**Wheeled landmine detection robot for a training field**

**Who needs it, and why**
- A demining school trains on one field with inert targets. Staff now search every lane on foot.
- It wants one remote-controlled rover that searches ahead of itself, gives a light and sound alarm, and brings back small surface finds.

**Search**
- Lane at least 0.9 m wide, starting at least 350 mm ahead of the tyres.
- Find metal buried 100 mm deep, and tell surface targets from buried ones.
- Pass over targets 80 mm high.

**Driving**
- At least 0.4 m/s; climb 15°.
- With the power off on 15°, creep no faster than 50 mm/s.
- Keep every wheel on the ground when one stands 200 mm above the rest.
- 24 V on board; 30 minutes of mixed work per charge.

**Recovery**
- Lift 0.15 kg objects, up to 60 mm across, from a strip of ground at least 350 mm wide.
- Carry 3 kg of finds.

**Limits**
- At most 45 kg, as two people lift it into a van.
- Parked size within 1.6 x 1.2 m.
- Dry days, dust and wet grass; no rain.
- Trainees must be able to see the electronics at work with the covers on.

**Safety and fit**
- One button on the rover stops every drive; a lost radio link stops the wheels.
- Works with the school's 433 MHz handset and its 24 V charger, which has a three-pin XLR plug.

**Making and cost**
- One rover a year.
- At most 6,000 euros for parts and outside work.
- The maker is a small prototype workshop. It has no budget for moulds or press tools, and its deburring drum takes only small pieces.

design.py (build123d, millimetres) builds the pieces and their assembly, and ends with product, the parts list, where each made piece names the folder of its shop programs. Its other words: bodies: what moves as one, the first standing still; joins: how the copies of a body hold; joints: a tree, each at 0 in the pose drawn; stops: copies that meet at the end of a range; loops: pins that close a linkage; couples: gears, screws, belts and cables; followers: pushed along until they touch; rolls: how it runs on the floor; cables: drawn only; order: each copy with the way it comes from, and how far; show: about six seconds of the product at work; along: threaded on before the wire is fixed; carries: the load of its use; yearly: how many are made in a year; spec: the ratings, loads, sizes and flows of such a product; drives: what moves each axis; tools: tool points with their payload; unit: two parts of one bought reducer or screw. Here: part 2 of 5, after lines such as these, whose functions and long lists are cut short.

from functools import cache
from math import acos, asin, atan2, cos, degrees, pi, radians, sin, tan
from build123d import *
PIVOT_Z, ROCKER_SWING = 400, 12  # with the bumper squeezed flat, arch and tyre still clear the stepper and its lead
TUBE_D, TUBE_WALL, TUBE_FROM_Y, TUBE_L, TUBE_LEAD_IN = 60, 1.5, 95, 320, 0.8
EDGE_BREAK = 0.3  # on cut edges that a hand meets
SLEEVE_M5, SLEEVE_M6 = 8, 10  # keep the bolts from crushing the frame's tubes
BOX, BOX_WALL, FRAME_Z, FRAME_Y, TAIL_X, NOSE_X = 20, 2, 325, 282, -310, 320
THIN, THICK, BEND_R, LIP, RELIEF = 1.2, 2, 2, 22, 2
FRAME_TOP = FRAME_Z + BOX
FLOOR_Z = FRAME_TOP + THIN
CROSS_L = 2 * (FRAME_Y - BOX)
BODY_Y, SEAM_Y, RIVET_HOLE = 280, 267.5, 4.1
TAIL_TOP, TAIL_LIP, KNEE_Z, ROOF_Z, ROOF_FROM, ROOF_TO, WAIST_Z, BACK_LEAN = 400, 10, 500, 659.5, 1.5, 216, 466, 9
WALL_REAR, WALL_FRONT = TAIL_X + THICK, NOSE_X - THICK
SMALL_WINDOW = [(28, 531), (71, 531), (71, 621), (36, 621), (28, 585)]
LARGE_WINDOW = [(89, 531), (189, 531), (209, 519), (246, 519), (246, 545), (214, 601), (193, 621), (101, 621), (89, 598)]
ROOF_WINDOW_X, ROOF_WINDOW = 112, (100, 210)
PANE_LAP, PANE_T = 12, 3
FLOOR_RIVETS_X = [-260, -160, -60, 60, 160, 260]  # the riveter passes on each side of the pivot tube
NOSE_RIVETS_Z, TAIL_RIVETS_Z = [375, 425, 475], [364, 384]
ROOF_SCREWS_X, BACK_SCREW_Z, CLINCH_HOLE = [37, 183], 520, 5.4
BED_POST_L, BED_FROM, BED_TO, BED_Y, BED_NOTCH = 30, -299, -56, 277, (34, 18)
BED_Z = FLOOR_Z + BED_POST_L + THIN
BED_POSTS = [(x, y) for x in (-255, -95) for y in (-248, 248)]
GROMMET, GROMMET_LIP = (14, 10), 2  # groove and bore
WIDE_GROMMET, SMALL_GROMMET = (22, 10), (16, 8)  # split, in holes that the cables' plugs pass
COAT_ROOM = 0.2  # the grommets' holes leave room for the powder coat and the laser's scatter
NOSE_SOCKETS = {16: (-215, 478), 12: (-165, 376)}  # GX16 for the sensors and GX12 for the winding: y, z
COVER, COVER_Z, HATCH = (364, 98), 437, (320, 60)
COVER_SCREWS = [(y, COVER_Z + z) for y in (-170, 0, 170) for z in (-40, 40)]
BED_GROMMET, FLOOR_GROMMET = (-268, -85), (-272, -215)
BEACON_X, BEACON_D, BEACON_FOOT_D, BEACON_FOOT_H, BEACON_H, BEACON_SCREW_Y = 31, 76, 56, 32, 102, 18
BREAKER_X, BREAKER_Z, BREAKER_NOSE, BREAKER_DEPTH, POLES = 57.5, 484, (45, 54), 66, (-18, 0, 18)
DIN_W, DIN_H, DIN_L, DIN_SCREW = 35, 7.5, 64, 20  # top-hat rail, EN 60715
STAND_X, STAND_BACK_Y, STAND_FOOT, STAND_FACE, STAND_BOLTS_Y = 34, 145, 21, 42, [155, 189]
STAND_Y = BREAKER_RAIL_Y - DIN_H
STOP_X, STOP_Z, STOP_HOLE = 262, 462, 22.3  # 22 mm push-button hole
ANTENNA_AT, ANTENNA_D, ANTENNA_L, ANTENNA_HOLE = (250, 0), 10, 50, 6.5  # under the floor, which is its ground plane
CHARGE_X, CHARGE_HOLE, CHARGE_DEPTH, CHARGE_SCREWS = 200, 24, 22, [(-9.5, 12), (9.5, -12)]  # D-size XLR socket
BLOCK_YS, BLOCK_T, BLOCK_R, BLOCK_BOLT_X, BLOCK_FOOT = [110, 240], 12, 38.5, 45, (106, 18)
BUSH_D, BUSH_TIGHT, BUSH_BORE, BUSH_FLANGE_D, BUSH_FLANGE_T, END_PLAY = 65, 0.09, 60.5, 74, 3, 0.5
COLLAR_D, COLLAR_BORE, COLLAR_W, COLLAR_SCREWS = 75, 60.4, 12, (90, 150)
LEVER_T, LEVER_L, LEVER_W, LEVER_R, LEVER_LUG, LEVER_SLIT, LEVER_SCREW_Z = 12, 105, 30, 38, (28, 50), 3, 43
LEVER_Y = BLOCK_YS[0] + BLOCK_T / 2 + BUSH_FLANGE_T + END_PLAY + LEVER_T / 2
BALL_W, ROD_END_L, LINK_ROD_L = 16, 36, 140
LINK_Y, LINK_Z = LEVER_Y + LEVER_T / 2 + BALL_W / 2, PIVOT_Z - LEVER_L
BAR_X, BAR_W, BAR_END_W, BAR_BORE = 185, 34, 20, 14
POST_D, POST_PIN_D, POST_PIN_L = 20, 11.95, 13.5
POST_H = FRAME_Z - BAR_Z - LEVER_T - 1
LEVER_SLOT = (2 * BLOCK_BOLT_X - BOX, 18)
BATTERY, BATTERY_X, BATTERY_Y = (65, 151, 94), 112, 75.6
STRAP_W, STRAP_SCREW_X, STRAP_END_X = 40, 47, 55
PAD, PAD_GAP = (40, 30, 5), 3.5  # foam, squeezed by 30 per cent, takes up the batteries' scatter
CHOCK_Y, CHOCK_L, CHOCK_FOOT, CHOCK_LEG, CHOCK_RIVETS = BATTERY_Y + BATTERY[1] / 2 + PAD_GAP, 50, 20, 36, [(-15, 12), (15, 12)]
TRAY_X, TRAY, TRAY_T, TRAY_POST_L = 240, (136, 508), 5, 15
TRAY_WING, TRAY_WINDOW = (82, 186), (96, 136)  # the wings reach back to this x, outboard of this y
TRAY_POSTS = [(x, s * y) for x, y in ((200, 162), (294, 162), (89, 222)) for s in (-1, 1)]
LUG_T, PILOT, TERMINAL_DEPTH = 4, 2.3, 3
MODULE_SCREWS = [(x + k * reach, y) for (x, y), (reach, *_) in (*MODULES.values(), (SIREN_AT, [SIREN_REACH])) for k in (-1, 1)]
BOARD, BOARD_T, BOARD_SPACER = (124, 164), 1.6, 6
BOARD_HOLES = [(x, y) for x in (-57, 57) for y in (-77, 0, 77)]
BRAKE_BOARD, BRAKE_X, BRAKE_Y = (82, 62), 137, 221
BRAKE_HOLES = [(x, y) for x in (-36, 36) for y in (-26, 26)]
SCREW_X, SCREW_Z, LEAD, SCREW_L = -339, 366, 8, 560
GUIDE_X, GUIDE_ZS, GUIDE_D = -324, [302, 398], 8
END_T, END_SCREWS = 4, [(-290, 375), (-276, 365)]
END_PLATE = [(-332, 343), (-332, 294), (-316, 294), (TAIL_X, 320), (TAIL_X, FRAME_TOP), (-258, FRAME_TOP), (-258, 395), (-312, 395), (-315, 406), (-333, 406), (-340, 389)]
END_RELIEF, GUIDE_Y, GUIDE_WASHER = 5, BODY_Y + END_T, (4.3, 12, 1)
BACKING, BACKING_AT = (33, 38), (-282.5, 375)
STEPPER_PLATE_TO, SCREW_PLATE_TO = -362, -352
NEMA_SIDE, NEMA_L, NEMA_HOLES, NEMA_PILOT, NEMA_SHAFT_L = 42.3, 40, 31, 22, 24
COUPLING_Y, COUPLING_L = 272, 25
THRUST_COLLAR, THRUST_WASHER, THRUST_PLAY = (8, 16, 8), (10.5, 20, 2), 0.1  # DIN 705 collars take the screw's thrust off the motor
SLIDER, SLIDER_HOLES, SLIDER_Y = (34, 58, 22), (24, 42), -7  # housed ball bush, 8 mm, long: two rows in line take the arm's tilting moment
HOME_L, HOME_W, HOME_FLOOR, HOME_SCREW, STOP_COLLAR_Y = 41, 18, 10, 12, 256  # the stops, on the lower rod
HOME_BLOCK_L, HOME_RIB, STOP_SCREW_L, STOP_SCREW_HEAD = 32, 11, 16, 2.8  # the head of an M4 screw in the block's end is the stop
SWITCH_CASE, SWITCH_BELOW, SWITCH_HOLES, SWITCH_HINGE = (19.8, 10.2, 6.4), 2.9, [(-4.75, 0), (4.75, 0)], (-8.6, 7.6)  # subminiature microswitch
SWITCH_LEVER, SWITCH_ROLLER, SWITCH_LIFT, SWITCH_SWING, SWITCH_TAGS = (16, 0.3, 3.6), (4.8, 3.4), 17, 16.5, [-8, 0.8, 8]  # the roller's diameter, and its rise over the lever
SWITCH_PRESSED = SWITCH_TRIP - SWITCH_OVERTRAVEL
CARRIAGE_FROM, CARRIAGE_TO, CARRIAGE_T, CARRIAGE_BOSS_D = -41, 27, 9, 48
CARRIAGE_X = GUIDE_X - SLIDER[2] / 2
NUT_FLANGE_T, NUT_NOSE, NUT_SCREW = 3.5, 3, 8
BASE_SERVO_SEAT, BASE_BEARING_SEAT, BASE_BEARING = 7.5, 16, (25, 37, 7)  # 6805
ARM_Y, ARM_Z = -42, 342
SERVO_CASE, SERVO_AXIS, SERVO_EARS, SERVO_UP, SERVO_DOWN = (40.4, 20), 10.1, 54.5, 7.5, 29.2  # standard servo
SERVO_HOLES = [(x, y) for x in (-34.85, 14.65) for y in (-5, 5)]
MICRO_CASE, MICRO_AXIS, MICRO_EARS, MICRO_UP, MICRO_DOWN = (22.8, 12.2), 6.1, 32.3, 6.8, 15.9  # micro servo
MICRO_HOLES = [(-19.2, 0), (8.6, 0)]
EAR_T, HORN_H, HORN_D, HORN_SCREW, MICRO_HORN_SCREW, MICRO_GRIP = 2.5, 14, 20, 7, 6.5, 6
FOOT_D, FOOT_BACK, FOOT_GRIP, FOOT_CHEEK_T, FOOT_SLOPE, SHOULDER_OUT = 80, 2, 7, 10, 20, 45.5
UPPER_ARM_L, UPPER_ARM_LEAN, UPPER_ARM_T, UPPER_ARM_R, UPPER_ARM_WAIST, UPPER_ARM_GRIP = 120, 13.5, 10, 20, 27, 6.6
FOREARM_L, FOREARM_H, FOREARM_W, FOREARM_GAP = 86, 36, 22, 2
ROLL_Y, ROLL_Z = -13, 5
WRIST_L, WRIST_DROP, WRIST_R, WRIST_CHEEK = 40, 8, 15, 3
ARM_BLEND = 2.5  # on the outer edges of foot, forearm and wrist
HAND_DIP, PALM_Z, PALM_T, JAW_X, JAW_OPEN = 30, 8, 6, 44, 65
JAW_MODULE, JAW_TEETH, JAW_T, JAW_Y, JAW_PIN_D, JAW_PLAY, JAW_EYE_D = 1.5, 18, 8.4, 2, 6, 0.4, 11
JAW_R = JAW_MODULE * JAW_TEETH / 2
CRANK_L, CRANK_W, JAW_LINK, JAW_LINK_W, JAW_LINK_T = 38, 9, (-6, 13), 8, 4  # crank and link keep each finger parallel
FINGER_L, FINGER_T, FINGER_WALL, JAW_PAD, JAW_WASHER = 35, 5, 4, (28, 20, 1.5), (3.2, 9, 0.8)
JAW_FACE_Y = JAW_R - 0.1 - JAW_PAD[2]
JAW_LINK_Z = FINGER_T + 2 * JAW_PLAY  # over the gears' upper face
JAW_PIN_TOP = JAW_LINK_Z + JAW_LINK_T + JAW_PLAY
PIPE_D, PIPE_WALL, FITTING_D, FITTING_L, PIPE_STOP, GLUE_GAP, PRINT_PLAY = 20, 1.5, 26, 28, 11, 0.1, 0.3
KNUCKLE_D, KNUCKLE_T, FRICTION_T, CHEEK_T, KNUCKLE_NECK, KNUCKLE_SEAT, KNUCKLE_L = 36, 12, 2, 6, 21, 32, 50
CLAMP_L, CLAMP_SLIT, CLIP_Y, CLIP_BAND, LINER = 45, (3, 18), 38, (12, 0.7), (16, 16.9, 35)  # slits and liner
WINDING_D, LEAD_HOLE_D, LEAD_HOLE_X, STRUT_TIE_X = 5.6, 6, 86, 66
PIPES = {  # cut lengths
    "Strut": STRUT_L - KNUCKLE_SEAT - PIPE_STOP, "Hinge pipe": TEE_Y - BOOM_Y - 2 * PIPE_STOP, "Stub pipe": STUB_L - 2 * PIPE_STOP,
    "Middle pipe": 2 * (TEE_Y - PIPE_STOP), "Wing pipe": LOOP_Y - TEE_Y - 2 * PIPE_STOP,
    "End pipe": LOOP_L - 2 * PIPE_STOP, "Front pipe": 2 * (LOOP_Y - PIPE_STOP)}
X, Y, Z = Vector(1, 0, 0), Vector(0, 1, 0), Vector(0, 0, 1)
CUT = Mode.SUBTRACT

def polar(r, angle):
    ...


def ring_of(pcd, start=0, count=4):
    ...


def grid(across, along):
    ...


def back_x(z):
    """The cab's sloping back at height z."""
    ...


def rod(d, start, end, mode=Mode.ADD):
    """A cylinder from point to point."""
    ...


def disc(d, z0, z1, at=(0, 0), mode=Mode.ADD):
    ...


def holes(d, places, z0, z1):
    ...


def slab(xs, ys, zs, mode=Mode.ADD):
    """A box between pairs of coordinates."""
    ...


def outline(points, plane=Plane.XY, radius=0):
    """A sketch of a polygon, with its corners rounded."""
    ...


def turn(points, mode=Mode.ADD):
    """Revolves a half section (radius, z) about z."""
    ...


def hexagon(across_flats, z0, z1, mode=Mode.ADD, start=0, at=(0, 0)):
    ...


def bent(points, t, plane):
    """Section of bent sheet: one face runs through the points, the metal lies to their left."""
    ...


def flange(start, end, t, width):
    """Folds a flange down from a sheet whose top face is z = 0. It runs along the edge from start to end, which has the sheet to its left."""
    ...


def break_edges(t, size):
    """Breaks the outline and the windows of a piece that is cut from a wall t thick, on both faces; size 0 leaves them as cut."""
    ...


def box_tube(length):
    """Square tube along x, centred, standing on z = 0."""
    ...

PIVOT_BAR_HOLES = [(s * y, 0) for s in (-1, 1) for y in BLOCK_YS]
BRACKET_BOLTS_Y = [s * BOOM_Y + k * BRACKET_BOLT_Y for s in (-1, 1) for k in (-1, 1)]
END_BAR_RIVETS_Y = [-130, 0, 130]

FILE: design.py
def make_post_bar():
    with BuildPart() as bar:
        box_tube(CROSS_L)
        holes(6.1, [(0, 0)], 0, BOX)
        holes(SLEEVE_M6 + 0.2, [(0, 0)], 0, BOX_WALL)
    return bar.part


def make_tail_bar():
    with BuildPart() as bar:
        box_tube(CROSS_L)
        holes(RIVET_HOLE, [(y, 0) for y in END_BAR_RIVETS_Y], BOX / 2, BOX)
    return bar.part


def make_nose_bar():
    with BuildPart() as bar:
        box_tube(CROSS_L)
        holes(RIVET_HOLE, [(y, 0) for y in END_BAR_RIVETS_Y], BOX / 2, BOX)
        for y in BRACKET_BOLTS_Y:
            rod(5.5, (y, -BOX, BOX / 2), (y, 0, BOX / 2), CUT)
            rod(SLEEVE_M5 + 0.1, (y, 0, BOX / 2), (y, BOX, BOX / 2), CUT)
    return bar.part


SEAM_RIVETS = [(x, s * SEAM_Y) for s in (-1, 1) for x in FLOOR_RIVETS_X]
END_RIVETS = [(x, y) for x in (TAIL_X + BOX / 2, NOSE_X - BOX / 2) for y in END_BAR_RIVETS_Y]
BAY_RIVETS = [(BATTERY_X + x, s * (CHOCK_Y + y)) for s in (-1, 1) for x, y in CHOCK_RIVETS]
STAND_BOLTS = [(BLOCK_BOLT_X, -y) for y in STAND_BOLTS_Y]
BLOCK_BOLTS = [(k * BLOCK_BOLT_X, y) for y, _ in PIVOT_BAR_HOLES for k in (-1, 1)]
STRAP_SCREWS = [(BATTERY_X + k * STRAP_SCREW_X, s * BATTERY_Y) for s in (-1, 1) for k in (-1, 1)]


def make_floor(edge=EDGE_BREAK):
    with BuildPart() as floor:
        extrude(outline([(TAIL_X, -BODY_Y), (NOSE_X, -BODY_Y), (NOSE_X, BODY_Y), (TAIL_X, BODY_Y)], radius=2), THIN)
        with BuildSketch():
            with Locations((0, -LEVER_Y), (0, LEVER_Y)):
                RectangleRounded(*LEVER_SLOT, 2)
        extrude(amount=THIN, mode=CUT)
        holes(RIVET_HOLE, SEAM_RIVETS + END_RIVETS + BAY_RIVETS, 0, THIN)
        holes(6.6, BLOCK_BOLTS + [(BAR_X, 0)], 0, THIN)
        holes(5.5, STRAP_SCREWS + STAND_BOLTS, 0, THIN)
        holes(4.5, BED_POSTS + TRAY_POSTS, 0, THIN)
        holes(SMALL_GROMMET[0] + COAT_ROOM, [FLOOR_GROMMET], 0, THIN)
        holes(ANTENNA_HOLE, [ANTENNA_AT], 0, THIN)
        break_edges(THIN, edge)
    return floor.part


BACK_NORMAL = Vector(-cos(radians(BACK_LEAN)), 0, sin(radians(BACK_LEAN)))


def side_panel(left, edge):
    """Drawn as the right panel: x forward, y is the height over the ground, the outer face on z = 0."""
    seam = SEAM_Y - BODY_Y
    corners = [(WALL_REAR, FLOOR_Z), (WALL_FRONT, FLOOR_Z), (WALL_FRONT, KNEE_Z), (ROOF_TO, ROOF_Z), (ROOF_FROM, ROOF_Z), (back_x(WAIST_Z), WAIST_Z), (WALL_REAR, TAIL_TOP)]
    knee, brow = Vector(corners[2]), Vector(corners[3])
    slope = (brow - knee).normalized()
    with BuildPart() as panel:
        extrude(outline(corners, radius=BEND_R), THICK, dir=-Z)
        flange((WALL_REAR + 20, FLOOR_Z), (WALL_FRONT - 20, FLOOR_Z), THICK, LIP)
        flange((WALL_FRONT, FLOOR_Z + 12), (WALL_FRONT, KNEE_Z - 10), THICK, LIP)
        flange(knee + slope * 16, brow - slope * 16, THICK, LIP)
        flange((ROOF_TO - 15, ROOF_Z), (ROOF_FROM + 15, ROOF_Z), THICK, LIP)
        flange((back_x(BACK_SCREW_Z + 25), BACK_SCREW_Z + 25), (back_x(BACK_SCREW_Z - 25), BACK_SCREW_Z - 25), THICK, LIP)
        flange((WALL_REAR, TAIL_TOP - 8), (WALL_REAR, FLOOR_Z + 9.5), THICK, LIP)
        for window in (SMALL_WINDOW, LARGE_WINDOW):
            extrude(outline(window, radius=3), THICK, dir=-Z, mode=CUT)
        break_edges(THICK, edge)
        holes(TUBE_D + 4, [(0, PIVOT_Z)], -THICK, 0)
        holes(5.5, END_SCREWS, -THICK, 0)
        for x in FLOOR_RIVETS_X:
            rod(RIVET_HOLE, (x, FLOOR_Z, seam), (x, FLOOR_Z + THICK, seam), CUT)
        for x, heights in ((WALL_FRONT - THICK, NOSE_RIVETS_Z), (WALL_REAR, TAIL_RIVETS_Z)):
            for z in heights:
                rod(RIVET_HOLE, (x, z, seam), (x + THICK, z, seam), CUT)
        for x in ROOF_SCREWS_X:
            rod(CLINCH_HOLE, (x, ROOF_Z, seam), (x, ROOF_Z - THICK, seam), CUT)
        spot, normal = Vector(back_x(BACK_SCREW_Z), BACK_SCREW_Z, seam), Vector(BACK_NORMAL.X, BACK_NORMAL.Z, 0)
        rod(CLINCH_HOLE, spot + normal, spot - normal * (THICK + 1), CUT)
        if left:
            holes(STOP_HOLE, [(STOP_X, STOP_Z)], -THICK, 0)
            holes(CHARGE_HOLE, [(CHARGE_X, STOP_Z)], -THICK, 0)
            holes(PILOT, [(CHARGE_X - x, STOP_Z + z) for x, z in CHARGE_SCREWS], -THICK, 0)
            mirror(about=Plane.XY, mode=Mode.REPLACE)
        else:
            with BuildSketch():
                with Locations((BREAKER_X, BREAKER_Z)):
                    RectangleRounded(BREAKER_NOSE[0] + 1.5, BREAKER_NOSE[1] + 1.5, 1)
            extrude(amount=-THICK, mode=CUT)
    return panel.part


def make_right_side(edge=EDGE_BREAK):
    return side_panel(False, edge)


def make_left_side(edge=EDGE_BREAK):
    return side_panel(True, edge)


def end_wall(t, top, lip, rivets):
    """A wall across the body: x across, y is the height over the ground, the outer face on z = 0."""
    extrude(outline([(-BODY_Y, FLOOR_Z), (BODY_Y, FLOOR_Z), (BODY_Y, top), (-BODY_Y, top)], radius=1), t, dir=-Z)
    flange((BODY_Y - 8, top), (8 - BODY_Y, top), t, lip)
    holes(RIVET_HOLE, [(s * SEAM_Y, z) for s in (-1, 1) for z in rivets], -t, 0)


def make_nose(edge=EDGE_BREAK):
    with BuildPart() as nose:
        end_wall(THIN, KNEE_Z - 1, TAIL_LIP, NOSE_RIVETS_Z)
        with BuildSketch():
            with Locations((0, COVER_Z)):
                RectangleRounded(*HATCH, 6)
        extrude(amount=-THIN, mode=CUT)
        holes(CLINCH_HOLE, COVER_SCREWS, -THIN, 0)
        for size, place in NOSE_SOCKETS.items():
            holes(size + COAT_ROOM, [place], -THIN, 0)
        break_edges(THIN, edge)
    return nose.part


def make_nose_cover(edge=EDGE_BREAK):
    """Behind it lie the main board's plugs; the fuses are reached with the hood off."""
    with BuildPart() as cover:
        with BuildSketch():
            with Locations((0, COVER_Z)):
                RectangleRounded(*COVER, 10)
        extrude(amount=THIN)
        holes(4.8, COVER_SCREWS, 0, THIN)
        break_edges(THIN, edge)
    return cover.part


def make_tail(edge=EDGE_BREAK):
    with BuildPart() as tail:
        end_wall(THICK, TAIL_TOP, TAIL_LIP, TAIL_RIVETS_Z)
        break_edges(THICK, edge)
    return tail.part


def make_hood(edge=EDGE_BREAK):
    """Back, roof and windscreen in one; z = 0 is the roof's underside."""
    skirt = BED_Z + 1
    section = [(back_x(skirt), skirt - ROOF_Z), (ROOF_FROM, 0), (ROOF_TO, 0), (WALL_FRONT, KNEE_Z - ROOF_Z)]
    with BuildPart() as hood:
        extrude(bent(section, THIN, Plane.XZ), BODY_Y, both=True)
        for s in (-1, 1):  # the back goes down between the bed's walls
            with Locations(Plane((back_x(WAIST_Z + 2), s * BODY_Y, WAIST_Z + 2 - ROOF_Z), x_dir=Y, z_dir=BACK_NORMAL)):
                Box(2 * (BODY_Y - BED_Y), 100, 10, align=(Align.CENTER, Align.MIN, Align.CENTER), mode=CUT)
            spot = Vector(back_x(BACK_SCREW_Z), s * SEAM_Y, BACK_SCREW_Z - ROOF_Z)
            rod(4.8, spot - BACK_NORMAL, spot + BACK_NORMAL * 3, CUT)
        with BuildSketch():
            with Locations((ROOF_WINDOW_X, 0)):
                RectangleRounded(*ROOF_WINDOW, 2)
        extrude(amount=THIN, mode=CUT)
        holes(4.8, [(x, s * SEAM_Y) for x in ROOF_SCREWS_X for s in (-1, 1)], 0, THIN)
        holes(4.5, [(BEACON_X, s * BEACON_SCREW_Y) for s in (-1, 1)], 0, THIN)
        holes(GROMMET[0] + COAT_ROOM, [(BEACON_X, 0)], 0, THIN)
        break_edges(THIN, edge)
    return hood.part


def make_roof_pane():
    with BuildPart() as pane:
        with BuildSketch():
            RectangleRounded(ROOF_WINDOW[0] + 2 * PANE_LAP, ROOF_WINDOW[1] + 2 * PANE_LAP, 6)
        extrude(amount=PANE_T)
    return pane.part


def make_bed(edge=EDGE_BREAK):
    """z = 0 is its top face."""
    notch_x, notch_y = BED_FROM + BED_NOTCH[0], BED_Y - BED_NOTCH[1]
    half = [(BED_TO, BED_Y), (notch_x, BED_Y), (notch_x, notch_y), (BED_FROM, notch_y)]
    with BuildPart() as bed:
        extrude(outline(half + [(x, -y) for x, y in half[::-1]], radius=2), THIN, dir=-Z)
        flange((BED_TO, 8 - notch_y), (BED_TO, notch_y - 8), THIN, LIP - 2)
        flange((BED_FROM, notch_y - 8), (BED_FROM, 8 - notch_y), THIN, LIP - 2)
        holes(4.5, BED_POSTS, -THIN, 0)
        holes(WIDE_GROMMET[0] + COAT_ROOM, [BED_GROMMET], -THIN, 0)
        break_edges(THIN, edge)
    return bed.part


@cache
def make_battery_strap():
    half, top = BATTERY[0] / 2 + PAD_GAP, BATTERY[2] + PAD_GAP
    with BuildPart() as strap:
        extrude(bent([(-STRAP_END_X, 0), (-half, 0), (-half, top), (half, top), (half, 0), (STRAP_END_X, 0)], THIN, Plane.XZ), STRAP_W / 2, both=True)
        holes(5.5, [(-STRAP_SCREW_X, 0), (STRAP_SCREW_X, 0)], 0, THIN)
    return strap.part


@cache
def make_battery_chock():
    """The face toward the battery's end is y = 0."""
    with BuildPart() as chock:
        extrude(bent([(0, CHOCK_LEG), (0, 0), (CHOCK_FOOT, 0)], THICK, Plane.YZ), CHOCK_L / 2, both=True)
        holes(RIVET_HOLE, CHOCK_RIVETS, 0, THICK)
    return chock.part


@cache
def make_battery_pad():
    with BuildPart() as pad:
        with BuildSketch():
            RectangleRounded(*PAD[:2], 3)
        extrude(amount=PAD[2])
    return pad.part


def make_breaker_stand():
    """A gusset across the body: x points to the right, y up from the floor; foot and rail face are folded forward from z = 0."""
    top, notch = BREAKER_Z + DIN_L / 2 - FLOOR_Z, 7.5
    corners = [(STAND_BACK_Y, 0), (STAND_Y - notch, 0), (STAND_Y - notch, notch), (STAND_Y, notch), (STAND_Y, top), (STAND_Y - 20, top), (STAND_BACK_Y, 20)]
    with BuildPart() as stand:
        extrude(outline(corners), THICK, dir=-Z)
        flange(corners[0], corners[1], THICK, STAND_FOOT)
        flange(corners[3], corners[4], THICK, STAND_FACE)
        for y in STAND_BOLTS_Y:
            rod(5.5, (y, 0, STAND_X - BLOCK_BOLT_X), (y, THICK, STAND_X - BLOCK_BOLT_X), CUT)
        for z in (BREAKER_Z - DIN_SCREW - FLOOR_Z, BREAKER_Z + DIN_SCREW - FLOOR_Z):
            rod(RIVET_HOLE, (STAND_Y, z, STAND_X - BREAKER_X), (STAND_Y - THICK, z, STAND_X - BREAKER_X), CUT)
    return stand.part


BOARD_POSTS = [(TRAY_X + x, y) for x, y in BOARD_HOLES] + [(BRAKE_X + x, s * BRAKE_Y + y) for s in (-1, 1) for x, y in BRAKE_HOLES]


def make_tray():
    back, front, side = TRAY_X - TRAY[0] / 2, TRAY_X + TRAY[0] / 2, TRAY[1] / 2
    half = [(front, side), (TRAY_WING[0], side), TRAY_WING, (back, TRAY_WING[1])]
    with BuildPart() as tray:
        extrude(outline(half + [(x, -y) for x, y in half[::-1]], radius=4), TRAY_T, dir=Z)
        with BuildSketch():
            with Locations((TRAY_X, 0)):
                RectangleRounded(*TRAY_WINDOW, 6)
        extrude(amount=TRAY_T, mode=CUT)
        holes(4.5, TRAY_POSTS, 0, TRAY_T)
        holes(PILOT, MODULE_SCREWS + BOARD_POSTS, 0, TRAY_T)
    return tray.part


def circuit_board(size, screws):
    with BuildPart() as board:
        with BuildSketch():
            Rectangle(*size)
        extrude(amount=BOARD_T)
        holes(3.2, screws, 0, BOARD_T)
    return board.part


def make_main_board():
    return circuit_board(BOARD, BOARD_HOLES)


@cache
def make_brake_board():
    return circuit_board(BRAKE_BOARD, BRAKE_HOLES)


# ================================================================ Pivots and differential
@cache
def make_pivot_block():
    base, half = FLOOR_Z - PIVOT_Z, BLOCK_FOOT[0] / 2
    step = base + BLOCK_FOOT[1]
    with BuildPart() as block:
        with BuildSketch() as sketch:
            with BuildLine():
                Polyline((-BLOCK_R, 0), (-BLOCK_R, step), (-half, step), (-half, base), (half, base), (half, step), (BLOCK_R, step), (BLOCK_R, 0))
                ThreePointArc((BLOCK_R, 0), (0, BLOCK_R), (-BLOCK_R, 0))
            make_face()
            fillet(sketch.vertices().filter_by_position(Axis.Y, step - 1, step + 1), 2)
            Circle(BUSH_D / 2, mode=CUT)
        extrude(amount=BLOCK_T / 2, both=True)
        for x in (-BLOCK_BOLT_X, BLOCK_BOLT_X):
            rod(6, (x, base, 0), (x, step + 1, 0), CUT)  # M6
    return block.part


@cache
def make_pivot_bush():
    r, bore, rim = (BUSH_D + BUSH_TIGHT) / 2, BUSH_BORE / 2, BUSH_FLANGE_D / 2
    with BuildPart() as bush:
        turn([(bore + 0.5, -BLOCK_T), (r - 0.5, -BLOCK_T), (r, 0.5 - BLOCK_T), (r, 0), (rim, 0), (rim, BUSH_FLANGE_T), (bore + 0.5, BUSH_FLANGE_T), (bore, BUSH_FLANGE_T - 0.5), (bore, 0.5 - BLOCK_T)])
    return bush.part


@cache
def make_collar():
    r, bore = COLLAR_D / 2, COLLAR_BORE / 2
    with BuildPart() as collar:
        turn([(bore + 0.5, 0), (r - 0.5, 0), (r, 0.5), (r, COLLAR_W - 0.5), (r - 0.5, COLLAR_W), (bore + 0.5, COLLAR_W), (bore, COLLAR_W - 0.5), (bore, 0.5)])
        for angle in COLLAR_SCREWS:
            rod(6, (0, 0, COLLAR_W / 2), (*polar(r, angle), COLLAR_W / 2), CUT)  # M6
    return collar.part


@cache
def make_lever():
    lug, top = LEVER_LUG[0] / 2, LEVER_LUG[1]
    with BuildPart() as lever:
        with BuildSketch() as sketch:
            Circle(LEVER_R)
            with Locations((0, -LEVER_L / 2)):
                SlotCenterToCenter(LEVER_L, LEVER_W, rotation=90)
            Rectangle(2 * lug, top, align=(Align.CENTER, Align.MIN))
            fillet(sketch.vertices().filter_by_position(Axis.Y, -LEVER_R, -LEVER_R / 2), 10)
            Circle(COLLAR_BORE / 2, mode=CUT)
            Rectangle(LEVER_SLIT, top, align=(Align.CENTER, Align.MIN), mode=CUT)
        extrude(amount=LEVER_T / 2, both=True)
        holes(8, [(0, -LEVER_L)], -LEVER_T, LEVER_T)  # M8
        rod(5.5, (0, LEVER_SCREW_Z, 0), (lug, LEVER_SCREW_Z, 0), CUT)
        rod(5, (0, LEVER_SCREW_Z, 0), (-lug, LEVER_SCREW_Z, 0), CUT)  # M5
        rod(5, (0, 0, 0), (LEVER_R, 0, 0), CUT)  # M5
    return lever.part


def make_differential_bar():
    with BuildPart() as bar:
        with BuildSketch():
            SlotCenterToCenter(2 * LINK_Y, BAR_END_W)
            Polygon((-LINK_Y, -BAR_END_W / 2), (0, -BAR_W / 2), (LINK_Y, -BAR_END_W / 2), (LINK_Y, BAR_END_W / 2), (0, BAR_W / 2), (-LINK_Y, BAR_END_W / 2), align=None)
        extrude(amount=LEVER_T)
        holes(BAR_BORE, [(0, 0)], 0, LEVER_T)
        holes(8, [(-LINK_Y, 0), (LINK_Y, 0)], 0, LEVER_T)  # M8
    return bar.part


def make_bar_post():
    """Its spigot stands in the frame's tube, in place of a sleeve."""
    r, pin, spigot, top = POST_D / 2, POST_PIN_D / 2, SLEEVE_M6 / 2, POST_H + BOX - BOX_WALL
    with BuildPart() as post:
        turn([(3.05, -POST_PIN_L), (pin - 0.5, -POST_PIN_L), (pin, 0.5 - POST_PIN_L), (pin, 0), (r - 0.5, 0), (r, 0.5), (r, POST_H - 0.5), (r - 0.5, POST_H),
              (spigot, POST_H), (spigot, top - 0.5), (spigot - 0.5, top), (3.05, top)])
    return post.part


@cache
def make_rod_end():
    with BuildPart() as body:
        rod(22, (0, -4.5, 0), (0, 4.5, 0))
        fillet(body.edges().filter_by(GeomType.CIRCLE), 1.3)
        disc(12.5, -ROD_END_L, -9.5)
        hexagon(14, -ROD_END_L, 5 - ROD_END_L)
        disc(8, -ROD_END_L, 16 - ROD_END_L, mode=CUT)  # M8
        Sphere(7.97, mode=CUT)
    return body.part


@cache
def make_rod_end_ball():
    with BuildPart() as ball:
        Sphere(7.94)
        rod(10.4, (0, -BALL_W / 2, 0), (0, BALL_W / 2, 0))
        rod(8, (0, -BALL_W, 0), (0, BALL_W, 0), CUT)
    return ball.part


# ================================================================ Traverse
NEMA_SCREWS = [(SCREW_X + x, SCREW_Z + z) for x, z in grid(NEMA_HOLES, NEMA_HOLES)]
HOME_HOLE = (GUIDE_X, GUIDE_ZS[0] + HOME_SCREW)


def end_plate(rear, bore, screws):
    """x forward, y is the height over the ground. It seats on the top and the end of a frame rail; the rods stand in reamed holes."""
    with BuildPart() as plate:
        extrude(outline(END_PLATE + [(rear, END_PLATE[-1][1]), (rear, END_PLATE[0][1])], radius=2), END_T, dir=Z)
        holes(END_RELIEF, [(TAIL_X, FRAME_TOP)], 0, END_T)
        holes(bore, [(SCREW_X, SCREW_Z)], 0, END_T)
        holes(3.4, screws, 0, END_T)
        holes(GUIDE_D, [(GUIDE_X, z) for z in GUIDE_ZS], 0, END_T)
        holes(5.5, END_SCREWS, 0, END_T)
    return plate.part


def make_stepper_plate():
    return end_plate(STEPPER_PLATE_TO, NEMA_PILOT + 0.3, NEMA_SCREWS + [HOME_HOLE])  # NEMA 17 face


def make_screw_plate():
    return end_plate(SCREW_PLATE_TO, 10, [])


@cache
def make_backing_plate():
    """Spreads the end screws' pull inside a side panel."""
    with BuildPart() as plate:
        with BuildSketch():
            with Locations(BACKING_AT):
                RectangleRounded(*BACKING, 2)
        extrude(amount=THICK)
        holes(5.5, END_SCREWS, 0, THICK)
    return plate.part


def make_home_block():
    """z runs along the lower rod from the stepper plate, y up. A screw in its end stops the slider; the home switch hangs under it."""
    with BuildPart() as block:
        slab((-HOME_W / 2, HOME_W / 2), (-HOME_FLOOR, 7), (0, HOME_BLOCK_L))
        rod(HOME_RIB, (0, HOME_SCREW, 0), (0, HOME_SCREW, HOME_BLOCK_L))
        slab((-HOME_RIB / 2, HOME_RIB / 2), (0, HOME_SCREW), (0, HOME_BLOCK_L))
        disc(GUIDE_D + PRINT_PLAY, 0, HOME_BLOCK_L, mode=CUT)
        holes(PILOT, [(0, HOME_SCREW)], 0, HOME_BLOCK_L)
        holes(5, [(0, HOME_SCREW)], HOME_BLOCK_L - 13, HOME_BLOCK_L)  # M4 insert, and room for the screw's tip
        for x, _ in SWITCH_HOLES:
            rod(1.8, (x, -HOME_FLOOR, HOME_L - SWITCH_PRESSED), (x, 7.3 - HOME_FLOOR, HOME_L - SWITCH_PRESSED), CUT)
    return block.part


def make_switch_case():
    (length, height, thick), middle = SWITCH_CASE, SWITCH_CASE[2] / 2
    with BuildPart() as case:
        slab((-length / 2, length / 2), (-SWITCH_BELOW, height - SWITCH_BELOW), (0, thick))
        chamfer(case.edges().filter_by(Axis.Z), 0.4)
        holes(2.35, SWITCH_HOLES, 0, thick)
        disc(1.3, middle - 1.9, middle + 1.9, SWITCH_HINGE, CUT)
        for x in SWITCH_TAGS:
            slab((x - 0.25, x + 0.25), (-SWITCH_BELOW - 6.4, -SWITCH_BELOW), (middle - 1.6, middle + 1.6))
    return case.part


def make_switch_lever():
    with BuildPart() as lever:
        with Locations(Location((*SWITCH_HINGE, SWITCH_CASE[2] / 2), (0, 0, SWITCH_LIFT))):
            Cylinder(0.6, SWITCH_LEVER[2])
            Box(*SWITCH_LEVER, align=(Align.MIN, Align.CENTER, Align.CENTER))
            with Locations((SWITCH_LEVER[0], SWITCH_ROLLER[1])):
                Cylinder(SWITCH_ROLLER[0] / 2, SWITCH_LEVER[2] - 0.6)
            with Locations((SWITCH_LEVER[0], -SWITCH_LEVER[1] / 2)):
                Box(2, SWITCH_ROLLER[1] + 1, SWITCH_LEVER[2], align=(Align.CENTER, Align.MIN, Align.CENTER))  # the roller's ears
    return lever.part


def servo_window(z0, z1):
    """Window and pilot holes for a standard servo whose axis is z."""
    slab((SERVO_AXIS - SERVO_CASE[0] - 0.3, SERVO_AXIS + 0.3), (-SERVO_CASE[1] / 2 - 0.3, SERVO_CASE[1] / 2 + 0.3), (z0, z1), CUT)
    holes(2.3, SERVO_HOLES, 0, 8)

def micro_pocket(depth):
    """Pocket and pilot holes for a micro servo whose axis is z."""
    slab((MICRO_AXIS - MICRO_CASE[0] - 0.25, MICRO_AXIS + 0.25), (-MICRO_CASE[1] / 2 - 0.3, MICRO_CASE[1] / 2 + 0.3), (-depth, 0), CUT)
    holes(1.8, MICRO_HOLES, -8, 0)


def at(origin, z=Z, x=None):
    """A place, by its origin and the ways of its z and x."""
    return Location(Plane(origin, x_dir=x, z_dir=z))


SLIDER_SCREWS = [(SLIDER_Y + a, ARM_Z - z + b) for z in GUIDE_ZS for b, a in grid(*SLIDER_HOLES)]
NUT_PLACE = at((CARRIAGE_TO, ARM_Z - SCREW_Z, CARRIAGE_X - SCREW_X), X, Z)


def make_carriage():
    """z is the arm's base axis, pointing aft; x runs along the traverse, y down; the sliders sit on z = 0."""
    span, nut = (CARRIAGE_FROM, CARRIAGE_TO), NUT_PLACE.position
    top, bottom = ARM_Z - GUIDE_ZS[1] - SLIDER[0] / 2, ARM_Z - GUIDE_ZS[0] + SLIDER[0] / 2
    near, far = SLIDER_Y - SLIDER[1] / 2 - 1, SLIDER_Y + SLIDER[1] / 2 + 1
    with BuildPart() as carriage:
        extrude(outline([(near, top), (far, top), (span[1], nut.Y - 12), (span[1], 16), (far, bottom), (near, bottom), (span[0], 16), (span[0], nut.Y - 12)], radius=2), CARRIAGE_T, dir=Z)
        slab(span, (nut.Y - 12, 16), (0, BASE_BEARING_SEAT))
        slab(span, (nut.Y - 12, nut.Y + 12), (-9, 0))
        disc(CARRIAGE_BOSS_D, 0, BASE_BEARING_SEAT + BASE_BEARING[2])
        disc(BASE_BEARING[1] + PRINT_PLAY, BASE_BEARING_SEAT, 30, mode=CUT)
        disc(BASE_BEARING[1] - 5, BASE_BEARING_SEAT - 0.6, 30, mode=CUT)
        ears = SERVO_AXIS - SERVO_CASE[0] / 2
        slab((ears - SERVO_EARS / 2 - 1.5, ears + SERVO_EARS / 2 + 1.5), (-10.5, 10.5), (0, BASE_SERVO_SEAT), CUT)
        with Locations((0, 0, BASE_SERVO_SEAT)):
            servo_window(0, 20)
        holes(PILOT, SERVO_HOLES, BASE_SERVO_SEAT, BASE_BEARING_SEAT)  # right through
        holes(4.5, SLIDER_SCREWS, 0, CARRIAGE_T)
        with Locations(NUT_PLACE):
            disc(10.5, span[0] - span[1], 0, mode=CUT)
            holes(2.3, [(-NUT_SCREW, 0), (NUT_SCREW, 0)], -12, 0)
    return carriage.part


def stepper_section(z0, z1, corner):
    a, b = NEMA_SIDE / 2, NEMA_SIDE / 2 - corner
    extrude(outline([(a, -b), (a, b), (b, a), (-b, a), (-a, b), (-a, -b), (-b, -a), (b, -a)], Plane.XY.offset(z0)), z1 - z0, dir=Z)


def make_stepper_caps():
    with BuildPart() as caps:
        stepper_section(-8, 0, 4.5)
        stepper_section(-NEMA_L, 9 - NEMA_L, 4.5)
        slab((-NEMA_SIDE / 2 - 5, 0), (-8, 8), (1 - NEMA_L, 8 - NEMA_L))  # the lead's socket
        disc(20, -NEMA_L, 0)
        disc(NEMA_PILOT, 0, 2)
        disc(5.2, -7, 2, mode=CUT)
        disc(9, -NEMA_L, 1.5 - NEMA_L, mode=CUT)
        holes(3, grid(NEMA_HOLES, NEMA_HOLES), -4.5, 0)
        holes(5.5, grid(NEMA_HOLES, NEMA_HOLES), -NEMA_L, 1 - NEMA_L)
    return caps.part


def make_stepper_stator():
    with BuildPart() as stator:
        stepper_section(9 - NEMA_L, -8, 6)
        disc(20, -NEMA_L, 0, mode=CUT)
    return stator.part


def make_stepper_shaft():
    with BuildPart() as shaft:
        disc(5, -6.8, NEMA_SHAFT_L)
        chamfer(shaft.edges().group_by(Axis.Z)[-1], 0.3)
        slab((-3, 3), (2, 3), (NEMA_SHAFT_L - 15, NEMA_SHAFT_L), CUT)
    return shaft.part


def make_coupling():
    with BuildPart() as coupling:
        disc(19, 0, COUPLING_L)
        disc(5, 0, COUPLING_L, mode=CUT)
        disc(8, COUPLING_L / 2 + 0.5, COUPLING_L, mode=CUT)
        rod(4, (0, 0, 5), (10, 0, 5), CUT)  # M4
        rod(4, (0, 0, COUPLING_L - 5), (10, 0, COUPLING_L - 5), CUT)
    return coupling.part


@cache
def make_thrust_collar():
    bore, outside, width = THRUST_COLLAR
    with BuildPart() as collar:
        disc(outside, 0, width)
        chamfer(collar.edges().filter_by(GeomType.CIRCLE), 0.4)
        disc(bore, 0, width, mode=CUT)
        rod(4, (0, 0, width / 2), (outside, 0, width / 2), CUT)  # M4
    return collar.part


def make_lead_nut():
    with BuildPart() as nut:
        disc(22, 0, NUT_FLANGE_T)
        disc(10.2, -10, NUT_FLANGE_T + NUT_NOSE)
        disc(8.1, -10, 10, mode=CUT)
        holes(3.5, ring_of(2 * NUT_SCREW), 0, NUT_FLANGE_T)
    return nut.part


@cache
def make_guide_rod():
    with BuildPart() as guide:
        disc(GUIDE_D - 0.01, -GUIDE_Y, GUIDE_Y)
        chamfer(guide.edges().filter_by(GeomType.CIRCLE), 0.5)
        disc(4, -GUIDE_Y, 10 - GUIDE_Y, mode=CUT)  # M4
        disc(4, GUIDE_Y - 10, GUIDE_Y, mode=CUT)
    return guide.part


@cache
def make_slider():
    w, l, h = (size / 2 for size in SLIDER)
    with BuildPart() as slider:
        extrude(outline([(-w, 0), (w, 0), (w, 18), (9, 18), (6, 2 * h), (-6, 2 * h), (-9, 18), (-w, 18)], Plane.XZ), l, both=True)
        rod(GUIDE_D + 0.05, (0, -l, h), (0, l, h), CUT)
        holes(4, grid(*SLIDER_HOLES), 0, 8)
        holes(3.4, grid(*SLIDER_HOLES), 8, 18)
    return slider.part


# ================================================================ Arm
# From the forearm on, each link's own frame has x along the link and y along its elbow or pitch axis. Servo places within their links:
SHOULDER_SERVO = at((-HORN_H, 0, SHOULDER_OUT), X, Z)
ELBOW_SERVO = at((0, -HORN_H, 0), Y, -X)
ROLL_SERVO = at((FOREARM_L, ROLL_Y, ROLL_Z), X, Z)
PITCH_SERVO = at((WRIST_L, WRIST_CHEEK, -WRIST_DROP), Y, X)
GRIP_SERVO = at((JAW_X, JAW_Y - JAW_R, PALM_Z), -Z, X)
JAW_Z = PALM_Z - HORN_H
LINK_ROOTS = [(JAW_X + JAW_LINK[0], JAW_Y + k * (JAW_R + JAW_LINK[1])) for k in (-1, 1)]


def make_foot():
    """z is the base axis, with the servo's horn on z = 0; x is the shoulder's way."""
    r, nose = FOOT_D / 2, UPPER_ARM_R
    with BuildPart() as foot:
        disc(FOOT_D, FOOT_BACK, FOOT_GRIP)
        with BuildSketch(Plane.YZ.offset(-HORN_H)):
            with BuildLine():
                side, rise = polar(nose + 0.5, FOOT_SLOPE)
                Polyline((-side, SHOULDER_OUT + rise), (4 - r, FOOT_GRIP), (r - 4, FOOT_GRIP), (side, SHOULDER_OUT + rise))
                ThreePointArc((side, SHOULDER_OUT + rise), (0, SHOULDER_OUT + nose + 0.5), (-side, SHOULDER_OUT + rise))
            make_face()
        extrude(amount=FOOT_CHEEK_T)
        fillet(foot.edges().filter_by(lambda e: e.center().Z > FOOT_GRIP + 1 and abs(e.center().X + HORN_H) < 0.1), ARM_BLEND)
        for s in (-1, 1):  # gussets beside the servo
            gusset = outline([(-HORN_H, FOOT_GRIP), (-HORN_H, SHOULDER_OUT - 8), (-HORN_H - 18, FOOT_GRIP)], Plane.XZ.offset(s * 17))
            extrude(gusset, 2.5, both=True)
        disc(BASE_BEARING[0] + 3, FOOT_BACK - 0.5, FOOT_BACK)
        disc(BASE_BEARING[0] - PRINT_PLAY, -5, FOOT_BACK)
        disc(HORN_D + 0.4, -5, 0, mode=CUT)
        holes(3.4, [(0, -HORN_SCREW), (0, HORN_SCREW)], 0, FOOT_GRIP)
        with Locations(SHOULDER_SERVO):
            servo_window(0, FOOT_CHEEK_T)
    return foot.part


def make_upper_arm():
    with BuildPart() as arm:
        with BuildSketch() as sketch:
            with Locations((0, 0), (UPPER_ARM_L, 0)):
                Circle(UPPER_ARM_R)
            Rectangle(UPPER_ARM_L, UPPER_ARM_WAIST, align=(Align.MIN, Align.CENTER))
            fillet(sketch.vertices().filter_by_position(Axis.X, 5, UPPER_ARM_L - 5), 80)
        extrude(amount=UPPER_ARM_T)
        fillet(arm.edges().group_by(Axis.Z)[-1], 3)
        for end in (0, UPPER_ARM_L):
            screws = [(end + x, y) for x, y in ring_of(2 * HORN_SCREW)]
            holes(3.4, screws, 0, UPPER_ARM_T)
            holes(6.2, screws, UPPER_ARM_GRIP, UPPER_ARM_T)
    return arm.part


def make_forearm():
    half, near = FOREARM_H / 2, -FOREARM_GAP - FOREARM_W
    with BuildPart() as arm:
        with BuildSketch(Plane.XZ.offset(FOREARM_GAP)):
            Rectangle(FOREARM_L + 4, FOREARM_H, align=(Align.MIN, Align.CENTER))
            with Locations((-4, 0)):
                Circle(half)
                Rectangle(4, FOREARM_H, align=(Align.MIN, Align.CENTER))
        extrude(amount=FOREARM_W)
        extrude(outline([(-30, -HORN_H), (42, -HORN_H), (52, near), (FOREARM_L, near), (FOREARM_L, 0), (-30, 0)]), half, both=True, mode=Mode.INTERSECT)
        fillet(arm.edges().filter_by(lambda e: abs(e.center().Z) > half - 1 and e.center().Y < -HORN_H - 1 and e.center().X < FOREARM_L - 1), ARM_BLEND)
        with Locations(ELBOW_SERVO):
            servo_window(0, HORN_H)
        with Locations(ROLL_SERVO):
            micro_pocket(MICRO_DOWN + 10)
        slab((FOREARM_L - MICRO_DOWN - 10, FOREARM_L - MICRO_DOWN), (ROLL_Y - 4, ROLL_Y + 4), (0, half), CUT)  # the lead comes out on top
    return arm.part


def make_wrist():
    """x is the roll axis, with the servo's horn on x = 0."""
    w, top, bottom = FOREARM_W / 2, FOREARM_H / 2 - ROLL_Z, -FOREARM_H / 2 - ROLL_Z
    with BuildPart() as wrist:
        with BuildSketch(Plane.XZ.offset(-WRIST_CHEEK)):
            with BuildLine():
                nose = Vector(WRIST_L, -WRIST_DROP) + Vector(polar(WRIST_R, 45))
                brow = nose + Vector(-1, 1) * (top - nose.Y)
                Polyline(brow, (0, top), (0, bottom), (WRIST_L, bottom))
                ThreePointArc((WRIST_L, bottom), (WRIST_L + WRIST_R, -WRIST_DROP), nose)
                Line(nose, brow)
            make_face()
        extrude(amount=w + WRIST_CHEEK)
        fillet(wrist.edges().filter_by(Axis.Y).sort_by_distance((brow.X, 0, top))[0], WRIST_R)
        slab((0, MICRO_GRIP), (-w, w), (bottom, top))
        fillet(wrist.edges().group_by(Axis.Y)[0].filter_by(lambda e: e.center().X > 1), ARM_BLEND)
        with Locations(PITCH_SERVO):
            micro_pocket(w + WRIST_CHEEK)
        for y in (-MICRO_HORN_SCREW, MICRO_HORN_SCREW):
            rod(2.4, (0, y, 0), (MICRO_GRIP, y, 0), CUT)
            slab((MICRO_GRIP, WRIST_L + WRIST_R), (y - 2.2, y + 2.2), (-2.2, 2.2), CUT)  # way for the key
    return wrist.part


def make_hand():
    """y is the pitch axis, with the servo's horn on y = 0."""
    idle = (JAW_X, JAW_Y + JAW_R)
    with BuildPart() as hand:
        with BuildSketch(Plane.XZ):
            Circle(PALM_Z + PALM_T)
            Polygon((0, -PALM_Z - PALM_T), (26, 0), (30, PALM_Z), (30, PALM_Z + PALM_T), (0, PALM_Z + PALM_T), align=None)
        extrude(amount=-MICRO_GRIP)
        half = [(JAW_X - 13, JAW_R + JAW_LINK[1] + 6), (JAW_X + 1, JAW_R + JAW_LINK[1] + 6), (JAW_X + 15, JAW_R + 8)]
        palm = [(20, JAW_Y - JAW_R - 10), *[(x, JAW_Y - y) for x, y in half], *[(x, JAW_Y + y) for x, y in half[::-1]], (20, MICRO_GRIP)]
        extrude(outline(palm, Plane.XY.offset(PALM_Z), 2), PALM_T, dir=Z)
        for place, face, end in ((idle, 0, -JAW_T - JAW_PLAY), *[(root, JAW_PIN_TOP, JAW_LINK_Z - JAW_PLAY) for root in LINK_ROOTS]):
            disc(JAW_EYE_D, JAW_Z + face, PALM_Z, place)
            disc(JAW_PIN_D, JAW_Z + end, JAW_Z + face, place)
            holes(PILOT, [place], JAW_Z + end, JAW_Z + end + 11)
        with Locations(GRIP_SERVO):
            micro_pocket(PALM_T)
        for z in (-MICRO_HORN_SCREW, MICRO_HORN_SCREW):
            rod(2.4, (0, 0, z), (0, MICRO_GRIP, z), CUT)
    return hand.part


def gear_outline(first):
    """Involute teeth, 20 degrees, with 0.15 taken off each for play; the first stands at that angle."""
    base, tip, root = JAW_R * cos(radians(20)), JAW_R + JAW_MODULE, JAW_R - 1.25 * JAW_MODULE
    involute = lambda r: degrees(tan(acos(base / r)) - acos(base / r))
    half = lambda r: 90 / JAW_TEETH - degrees(0.075 / JAW_R) + involute(JAW_R) - involute(max(r, base))
    with BuildSketch() as gear:
        with BuildLine():
            for k in range(JAW_TEETH):
                a = first + k * 360 / JAW_TEETH
                for s in (-1, 1):
                    Line(polar(root, a + s * half(base)), polar(base, a + s * half(base)))
                    ThreePointArc(*(polar(r, a + s * half(r)) for r in (base, JAW_R + 0.2, tip)))
                Line(polar(tip, a - half(tip)), polar(tip, a + half(tip)))
                Line(polar(root, a + half(base)), polar(root, a + 360 / JAW_TEETH - half(base)))
        make_face()
    return gear.sketch


def jaw(first):
    """A gear with a crank, whose pin carries a finger."""
    extrude(gear_outline(first), JAW_T, dir=-Z)
    with BuildSketch() as crank:
        with Locations((CRANK_L / 2, 0)):
            SlotCenterToCenter(CRANK_L, CRANK_W)
    extrude(crank.sketch, -JAW_T)
    disc(CRANK_W, 0, JAW_PLAY, (CRANK_L, 0))
    disc(JAW_PIN_D, 0, JAW_LINK_Z, (CRANK_L, 0))
    holes(PILOT, [(CRANK_L, 0)], JAW_LINK_Z - 11, JAW_LINK_Z)


def make_driven_jaw():
    with BuildPart() as part:
        jaw(90)
        screws = [(0, -MICRO_HORN_SCREW), (0, MICRO_HORN_SCREW)]
        holes(2.4, screws, -JAW_T, 0)
        holes(4.5, screws, -JAW_T, -MICRO_GRIP)
    return part.part


def make_idle_jaw():
    with BuildPart() as part:
        jaw(-90 + 180 / JAW_TEETH)
        holes(JAW_PIN_D + JAW_PLAY, [(0, 0)], -JAW_T, 0)
    return part.part


def finger(out):
    """The crank's pin is z, and the gears' upper face z = 0; the pad looks away from out * y."""
    face, heel, pin = -JAW_FACE_Y, FINGER_L - JAW_PAD[0], (JAW_LINK[0], out * JAW_LINK[1])
    plate = [(-4.5, -5.5), (heel, face), (FINGER_L, face), (FINGER_L, face + FINGER_WALL), (10, 2), (-2, 19), (-12.5, 16)]
    with BuildPart() as part:
        extrude(outline([(x, out * y) for x, y in plate], Plane.XY.offset(JAW_PLAY), 1.5), FINGER_T, dir=Z)
        slab((heel, FINGER_L), (out * face, out * (face + FINGER_WALL)), (JAW_PLAY, JAW_PLAY + JAW_PAD[1]))
        disc(JAW_LINK_W, JAW_PLAY, JAW_LINK_Z, pin)
        disc(JAW_PIN_D, JAW_LINK_Z, JAW_PIN_TOP, pin)
        holes(PILOT, [pin], 0, JAW_PIN_TOP)
        holes(JAW_PIN_D + PRINT_PLAY, [(0, 0)], 0, JAW_LINK_Z)
    return part.part


def make_driven_finger():
    return finger(-1)


def make_idle_finger():
    return finger(1)


@cache
def make_jaw_link():
    ends = [(0, 0), (CRANK_L, 0)]
    with BuildPart() as link:
        with BuildSketch():
            Rectangle(CRANK_L, JAW_LINK_W, align=(Align.MIN, Align.CENTER))
            with Locations(*ends):
                Circle(JAW_EYE_D / 2)
        extrude(amount=JAW_LINK_T)
        holes(JAW_PIN_D + PRINT_PLAY, ends, 0, JAW_LINK_T)
    return link.part


@cache
def make_jaw_pad():
    with BuildPart() as pad:
        with BuildSketch():
            RectangleRounded(*JAW_PAD[:2], 2)
        extrude(amount=JAW_PAD[2])
    return pad.part


def servo_case(case, axis, ears, up, down, ear_z, ear_holes, hole):
    mid, half = axis - case[0] / 2, case[1] / 2
    extrude(outline([(axis - case[0], -half), (axis, -half), (axis, half), (axis - case[0], half)], Plane.XY.offset(-down), 1), up + down, dir=Z)
    slab((mid - ears / 2, mid + ears / 2), (0.5 - half, half - 0.5), (ear_z, ear_z + EAR_T))
    holes(hole, ear_holes, ear_z, ear_z + EAR_T)


@cache
def make_servo_case():
    """z = 0 is the face of the ears that looks toward the horn."""
    with BuildPart() as case:
        servo_case(SERVO_CASE, SERVO_AXIS, SERVO_EARS, SERVO_UP, SERVO_DOWN, -EAR_T, SERVO_HOLES, 3.4)
        disc(13, SERVO_UP, SERVO_UP + 1.6)
        disc(6, 2, 10, mode=CUT)
        holes(3.4, [(x + SERVO_AXIS - SERVO_CASE[0] / 2, y) for x, y in grid(35, 14.5)], -SERVO_DOWN, 1 - SERVO_DOWN)
    return case.part


@cache
def make_servo_horn():
    with BuildPart() as horn:
        disc(5.9, 2.1, HORN_H)
        disc(HORN_D, HORN_H - 3.5, HORN_H)
        holes(3, ring_of(2 * HORN_SCREW), 10, HORN_H)  # M3
    return horn.part


@cache
def make_micro_case():
    """z = 0 is the face of the ears that looks away from the horn."""
    with BuildPart() as case:
        servo_case(MICRO_CASE, MICRO_AXIS, MICRO_EARS, MICRO_UP, MICRO_DOWN, 0, MICRO_HOLES, 2.3)
        disc(11.6, MICRO_UP, MICRO_UP + 4)
        disc(4.9, 5, 12, mode=CUT)
    return case.part


@cache
def make_micro_horn():
    with BuildPart() as horn:
        disc(4.8, 5.1, HORN_H)
        with BuildSketch(Plane.XY.offset(HORN_H)):
            SlotOverall(2 * MICRO_HORN_SCREW + 5, 6, rotation=90)
        extrude(amount=-2.5)
        holes(2, [(0, -MICRO_HORN_SCREW), (0, MICRO_HORN_SCREW)], 11, HORN_H)  # M2
    return horn.part


# ================================================================ Detector
@cache
def make_pipe(name):
    with BuildPart() as pipe:
        disc(PIPE_D, 0, PIPES[name])
        disc(PIPE_D - 2 * PIPE_WALL, 0, PIPES[name], mode=CUT)
        if name == "Strut":  # the winding's lead comes out here on the right; on the left it drains
            rod(LEAD_HOLE_D, (0, 0, LEAD_HOLE_X - KNUCKLE_SEAT), (PIPE_D, 0, LEAD_HOLE_X - KNUCKLE_SEAT), CUT)
    return pipe.part


def elbow_run(d, mode):
    """A quarter turn from +x to +y about the corner at the origin."""
    r = PIPE_STOP + 2.5
    with BuildSketch(Plane.YZ.offset(r)) as section:
        Circle(d / 2)
    revolve(section.sketch, Axis((r, r, 0), (0, 0, -1)), 90, mode=mode)


def elbow(reach, play):
    """Legs along +x and +y with sockets for 20 mm pipe; reach is the length of the second."""
    r = PIPE_STOP + 2.5
    elbow_run(FITTING_D - 2, Mode.ADD)
    for way, length in ((X, FITTING_L), (Y, reach)):
        rod(FITTING_D, way * r, way * length)
    elbow_run(PIPE_D - 2 * PIPE_WALL - 2, CUT)
    for way, length in ((X, FITTING_L), (Y, reach)):
        rod(PIPE_D + play, way * PIPE_STOP, way * length, CUT)


@cache
def make_elbow():
    with BuildPart() as part:
        elbow(FITTING_L, GLUE_GAP)
    return part.part


@cache
def make_tee():
    with BuildPart() as tee:
        rod(FITTING_D, -Y * FITTING_L, Y * FITTING_L)
        rod(FITTING_D - 0.5, (0, 0, 0), X * FITTING_L)
        rod(PIPE_D - 2 * PIPE_WALL, -Y * FITTING_L, Y * FITTING_L, CUT)
        rod(PIPE_D - 2 * PIPE_WALL - 1, (0, 0, 0), X * FITTING_L, CUT)
        for way in (X, Y, -Y):
            rod(PIPE_D + GLUE_GAP, way * PIPE_STOP, way * FITTING_L, CUT)
    return tee.part


@cache
def make_clamp_elbow():
    """The strut is glued in at +x; a steel band draws the slit collar at +y onto the hinge pipe."""
    width, length = CLAMP_SLIT
    with BuildPart() as part:
        elbow(CLAMP_L, PRINT_PLAY)
        slab((-FITTING_D / 2, FITTING_D / 2), (CLAMP_L - length, CLAMP_L), (-width / 2, width / 2), CUT)
    return part.part


@cache
def make_hose_clip():
    """As drawn tight round z, with its worm at +x."""
    (width, t), r = CLIP_BAND, FITTING_D / 2
    with BuildPart() as clip:
        disc(FITTING_D + 2 * t, -width / 2, width / 2)
        slab((r - 2, r + 4), (-7, 7), (-width / 2 - 0.5, width / 2 + 0.5))
        rod(9, (r + 5, -8, 0), (r + 5, 8, 0))
        with BuildSketch(Plane.XZ.offset(-8)):
            with Locations((r + 5, 0)):
                RegularPolygon(3.5, 6, major_radius=False)
        extrude(amount=-6)
        disc(FITTING_D, -width, width, mode=CUT)
    return clip.part


def knuckle_blade(hand, z0, z1):
    """A leaf of the boom's friction hinge about z, with its neck toward hand * x."""
    disc(KNUCKLE_D, z0, z1)
    slab((0, hand * (KNUCKLE_NECK + 6)), (-PIPE_D / 2, PIPE_D / 2), (z0, z1))
    holes(6.4, [(0, 0)], z0, z1)
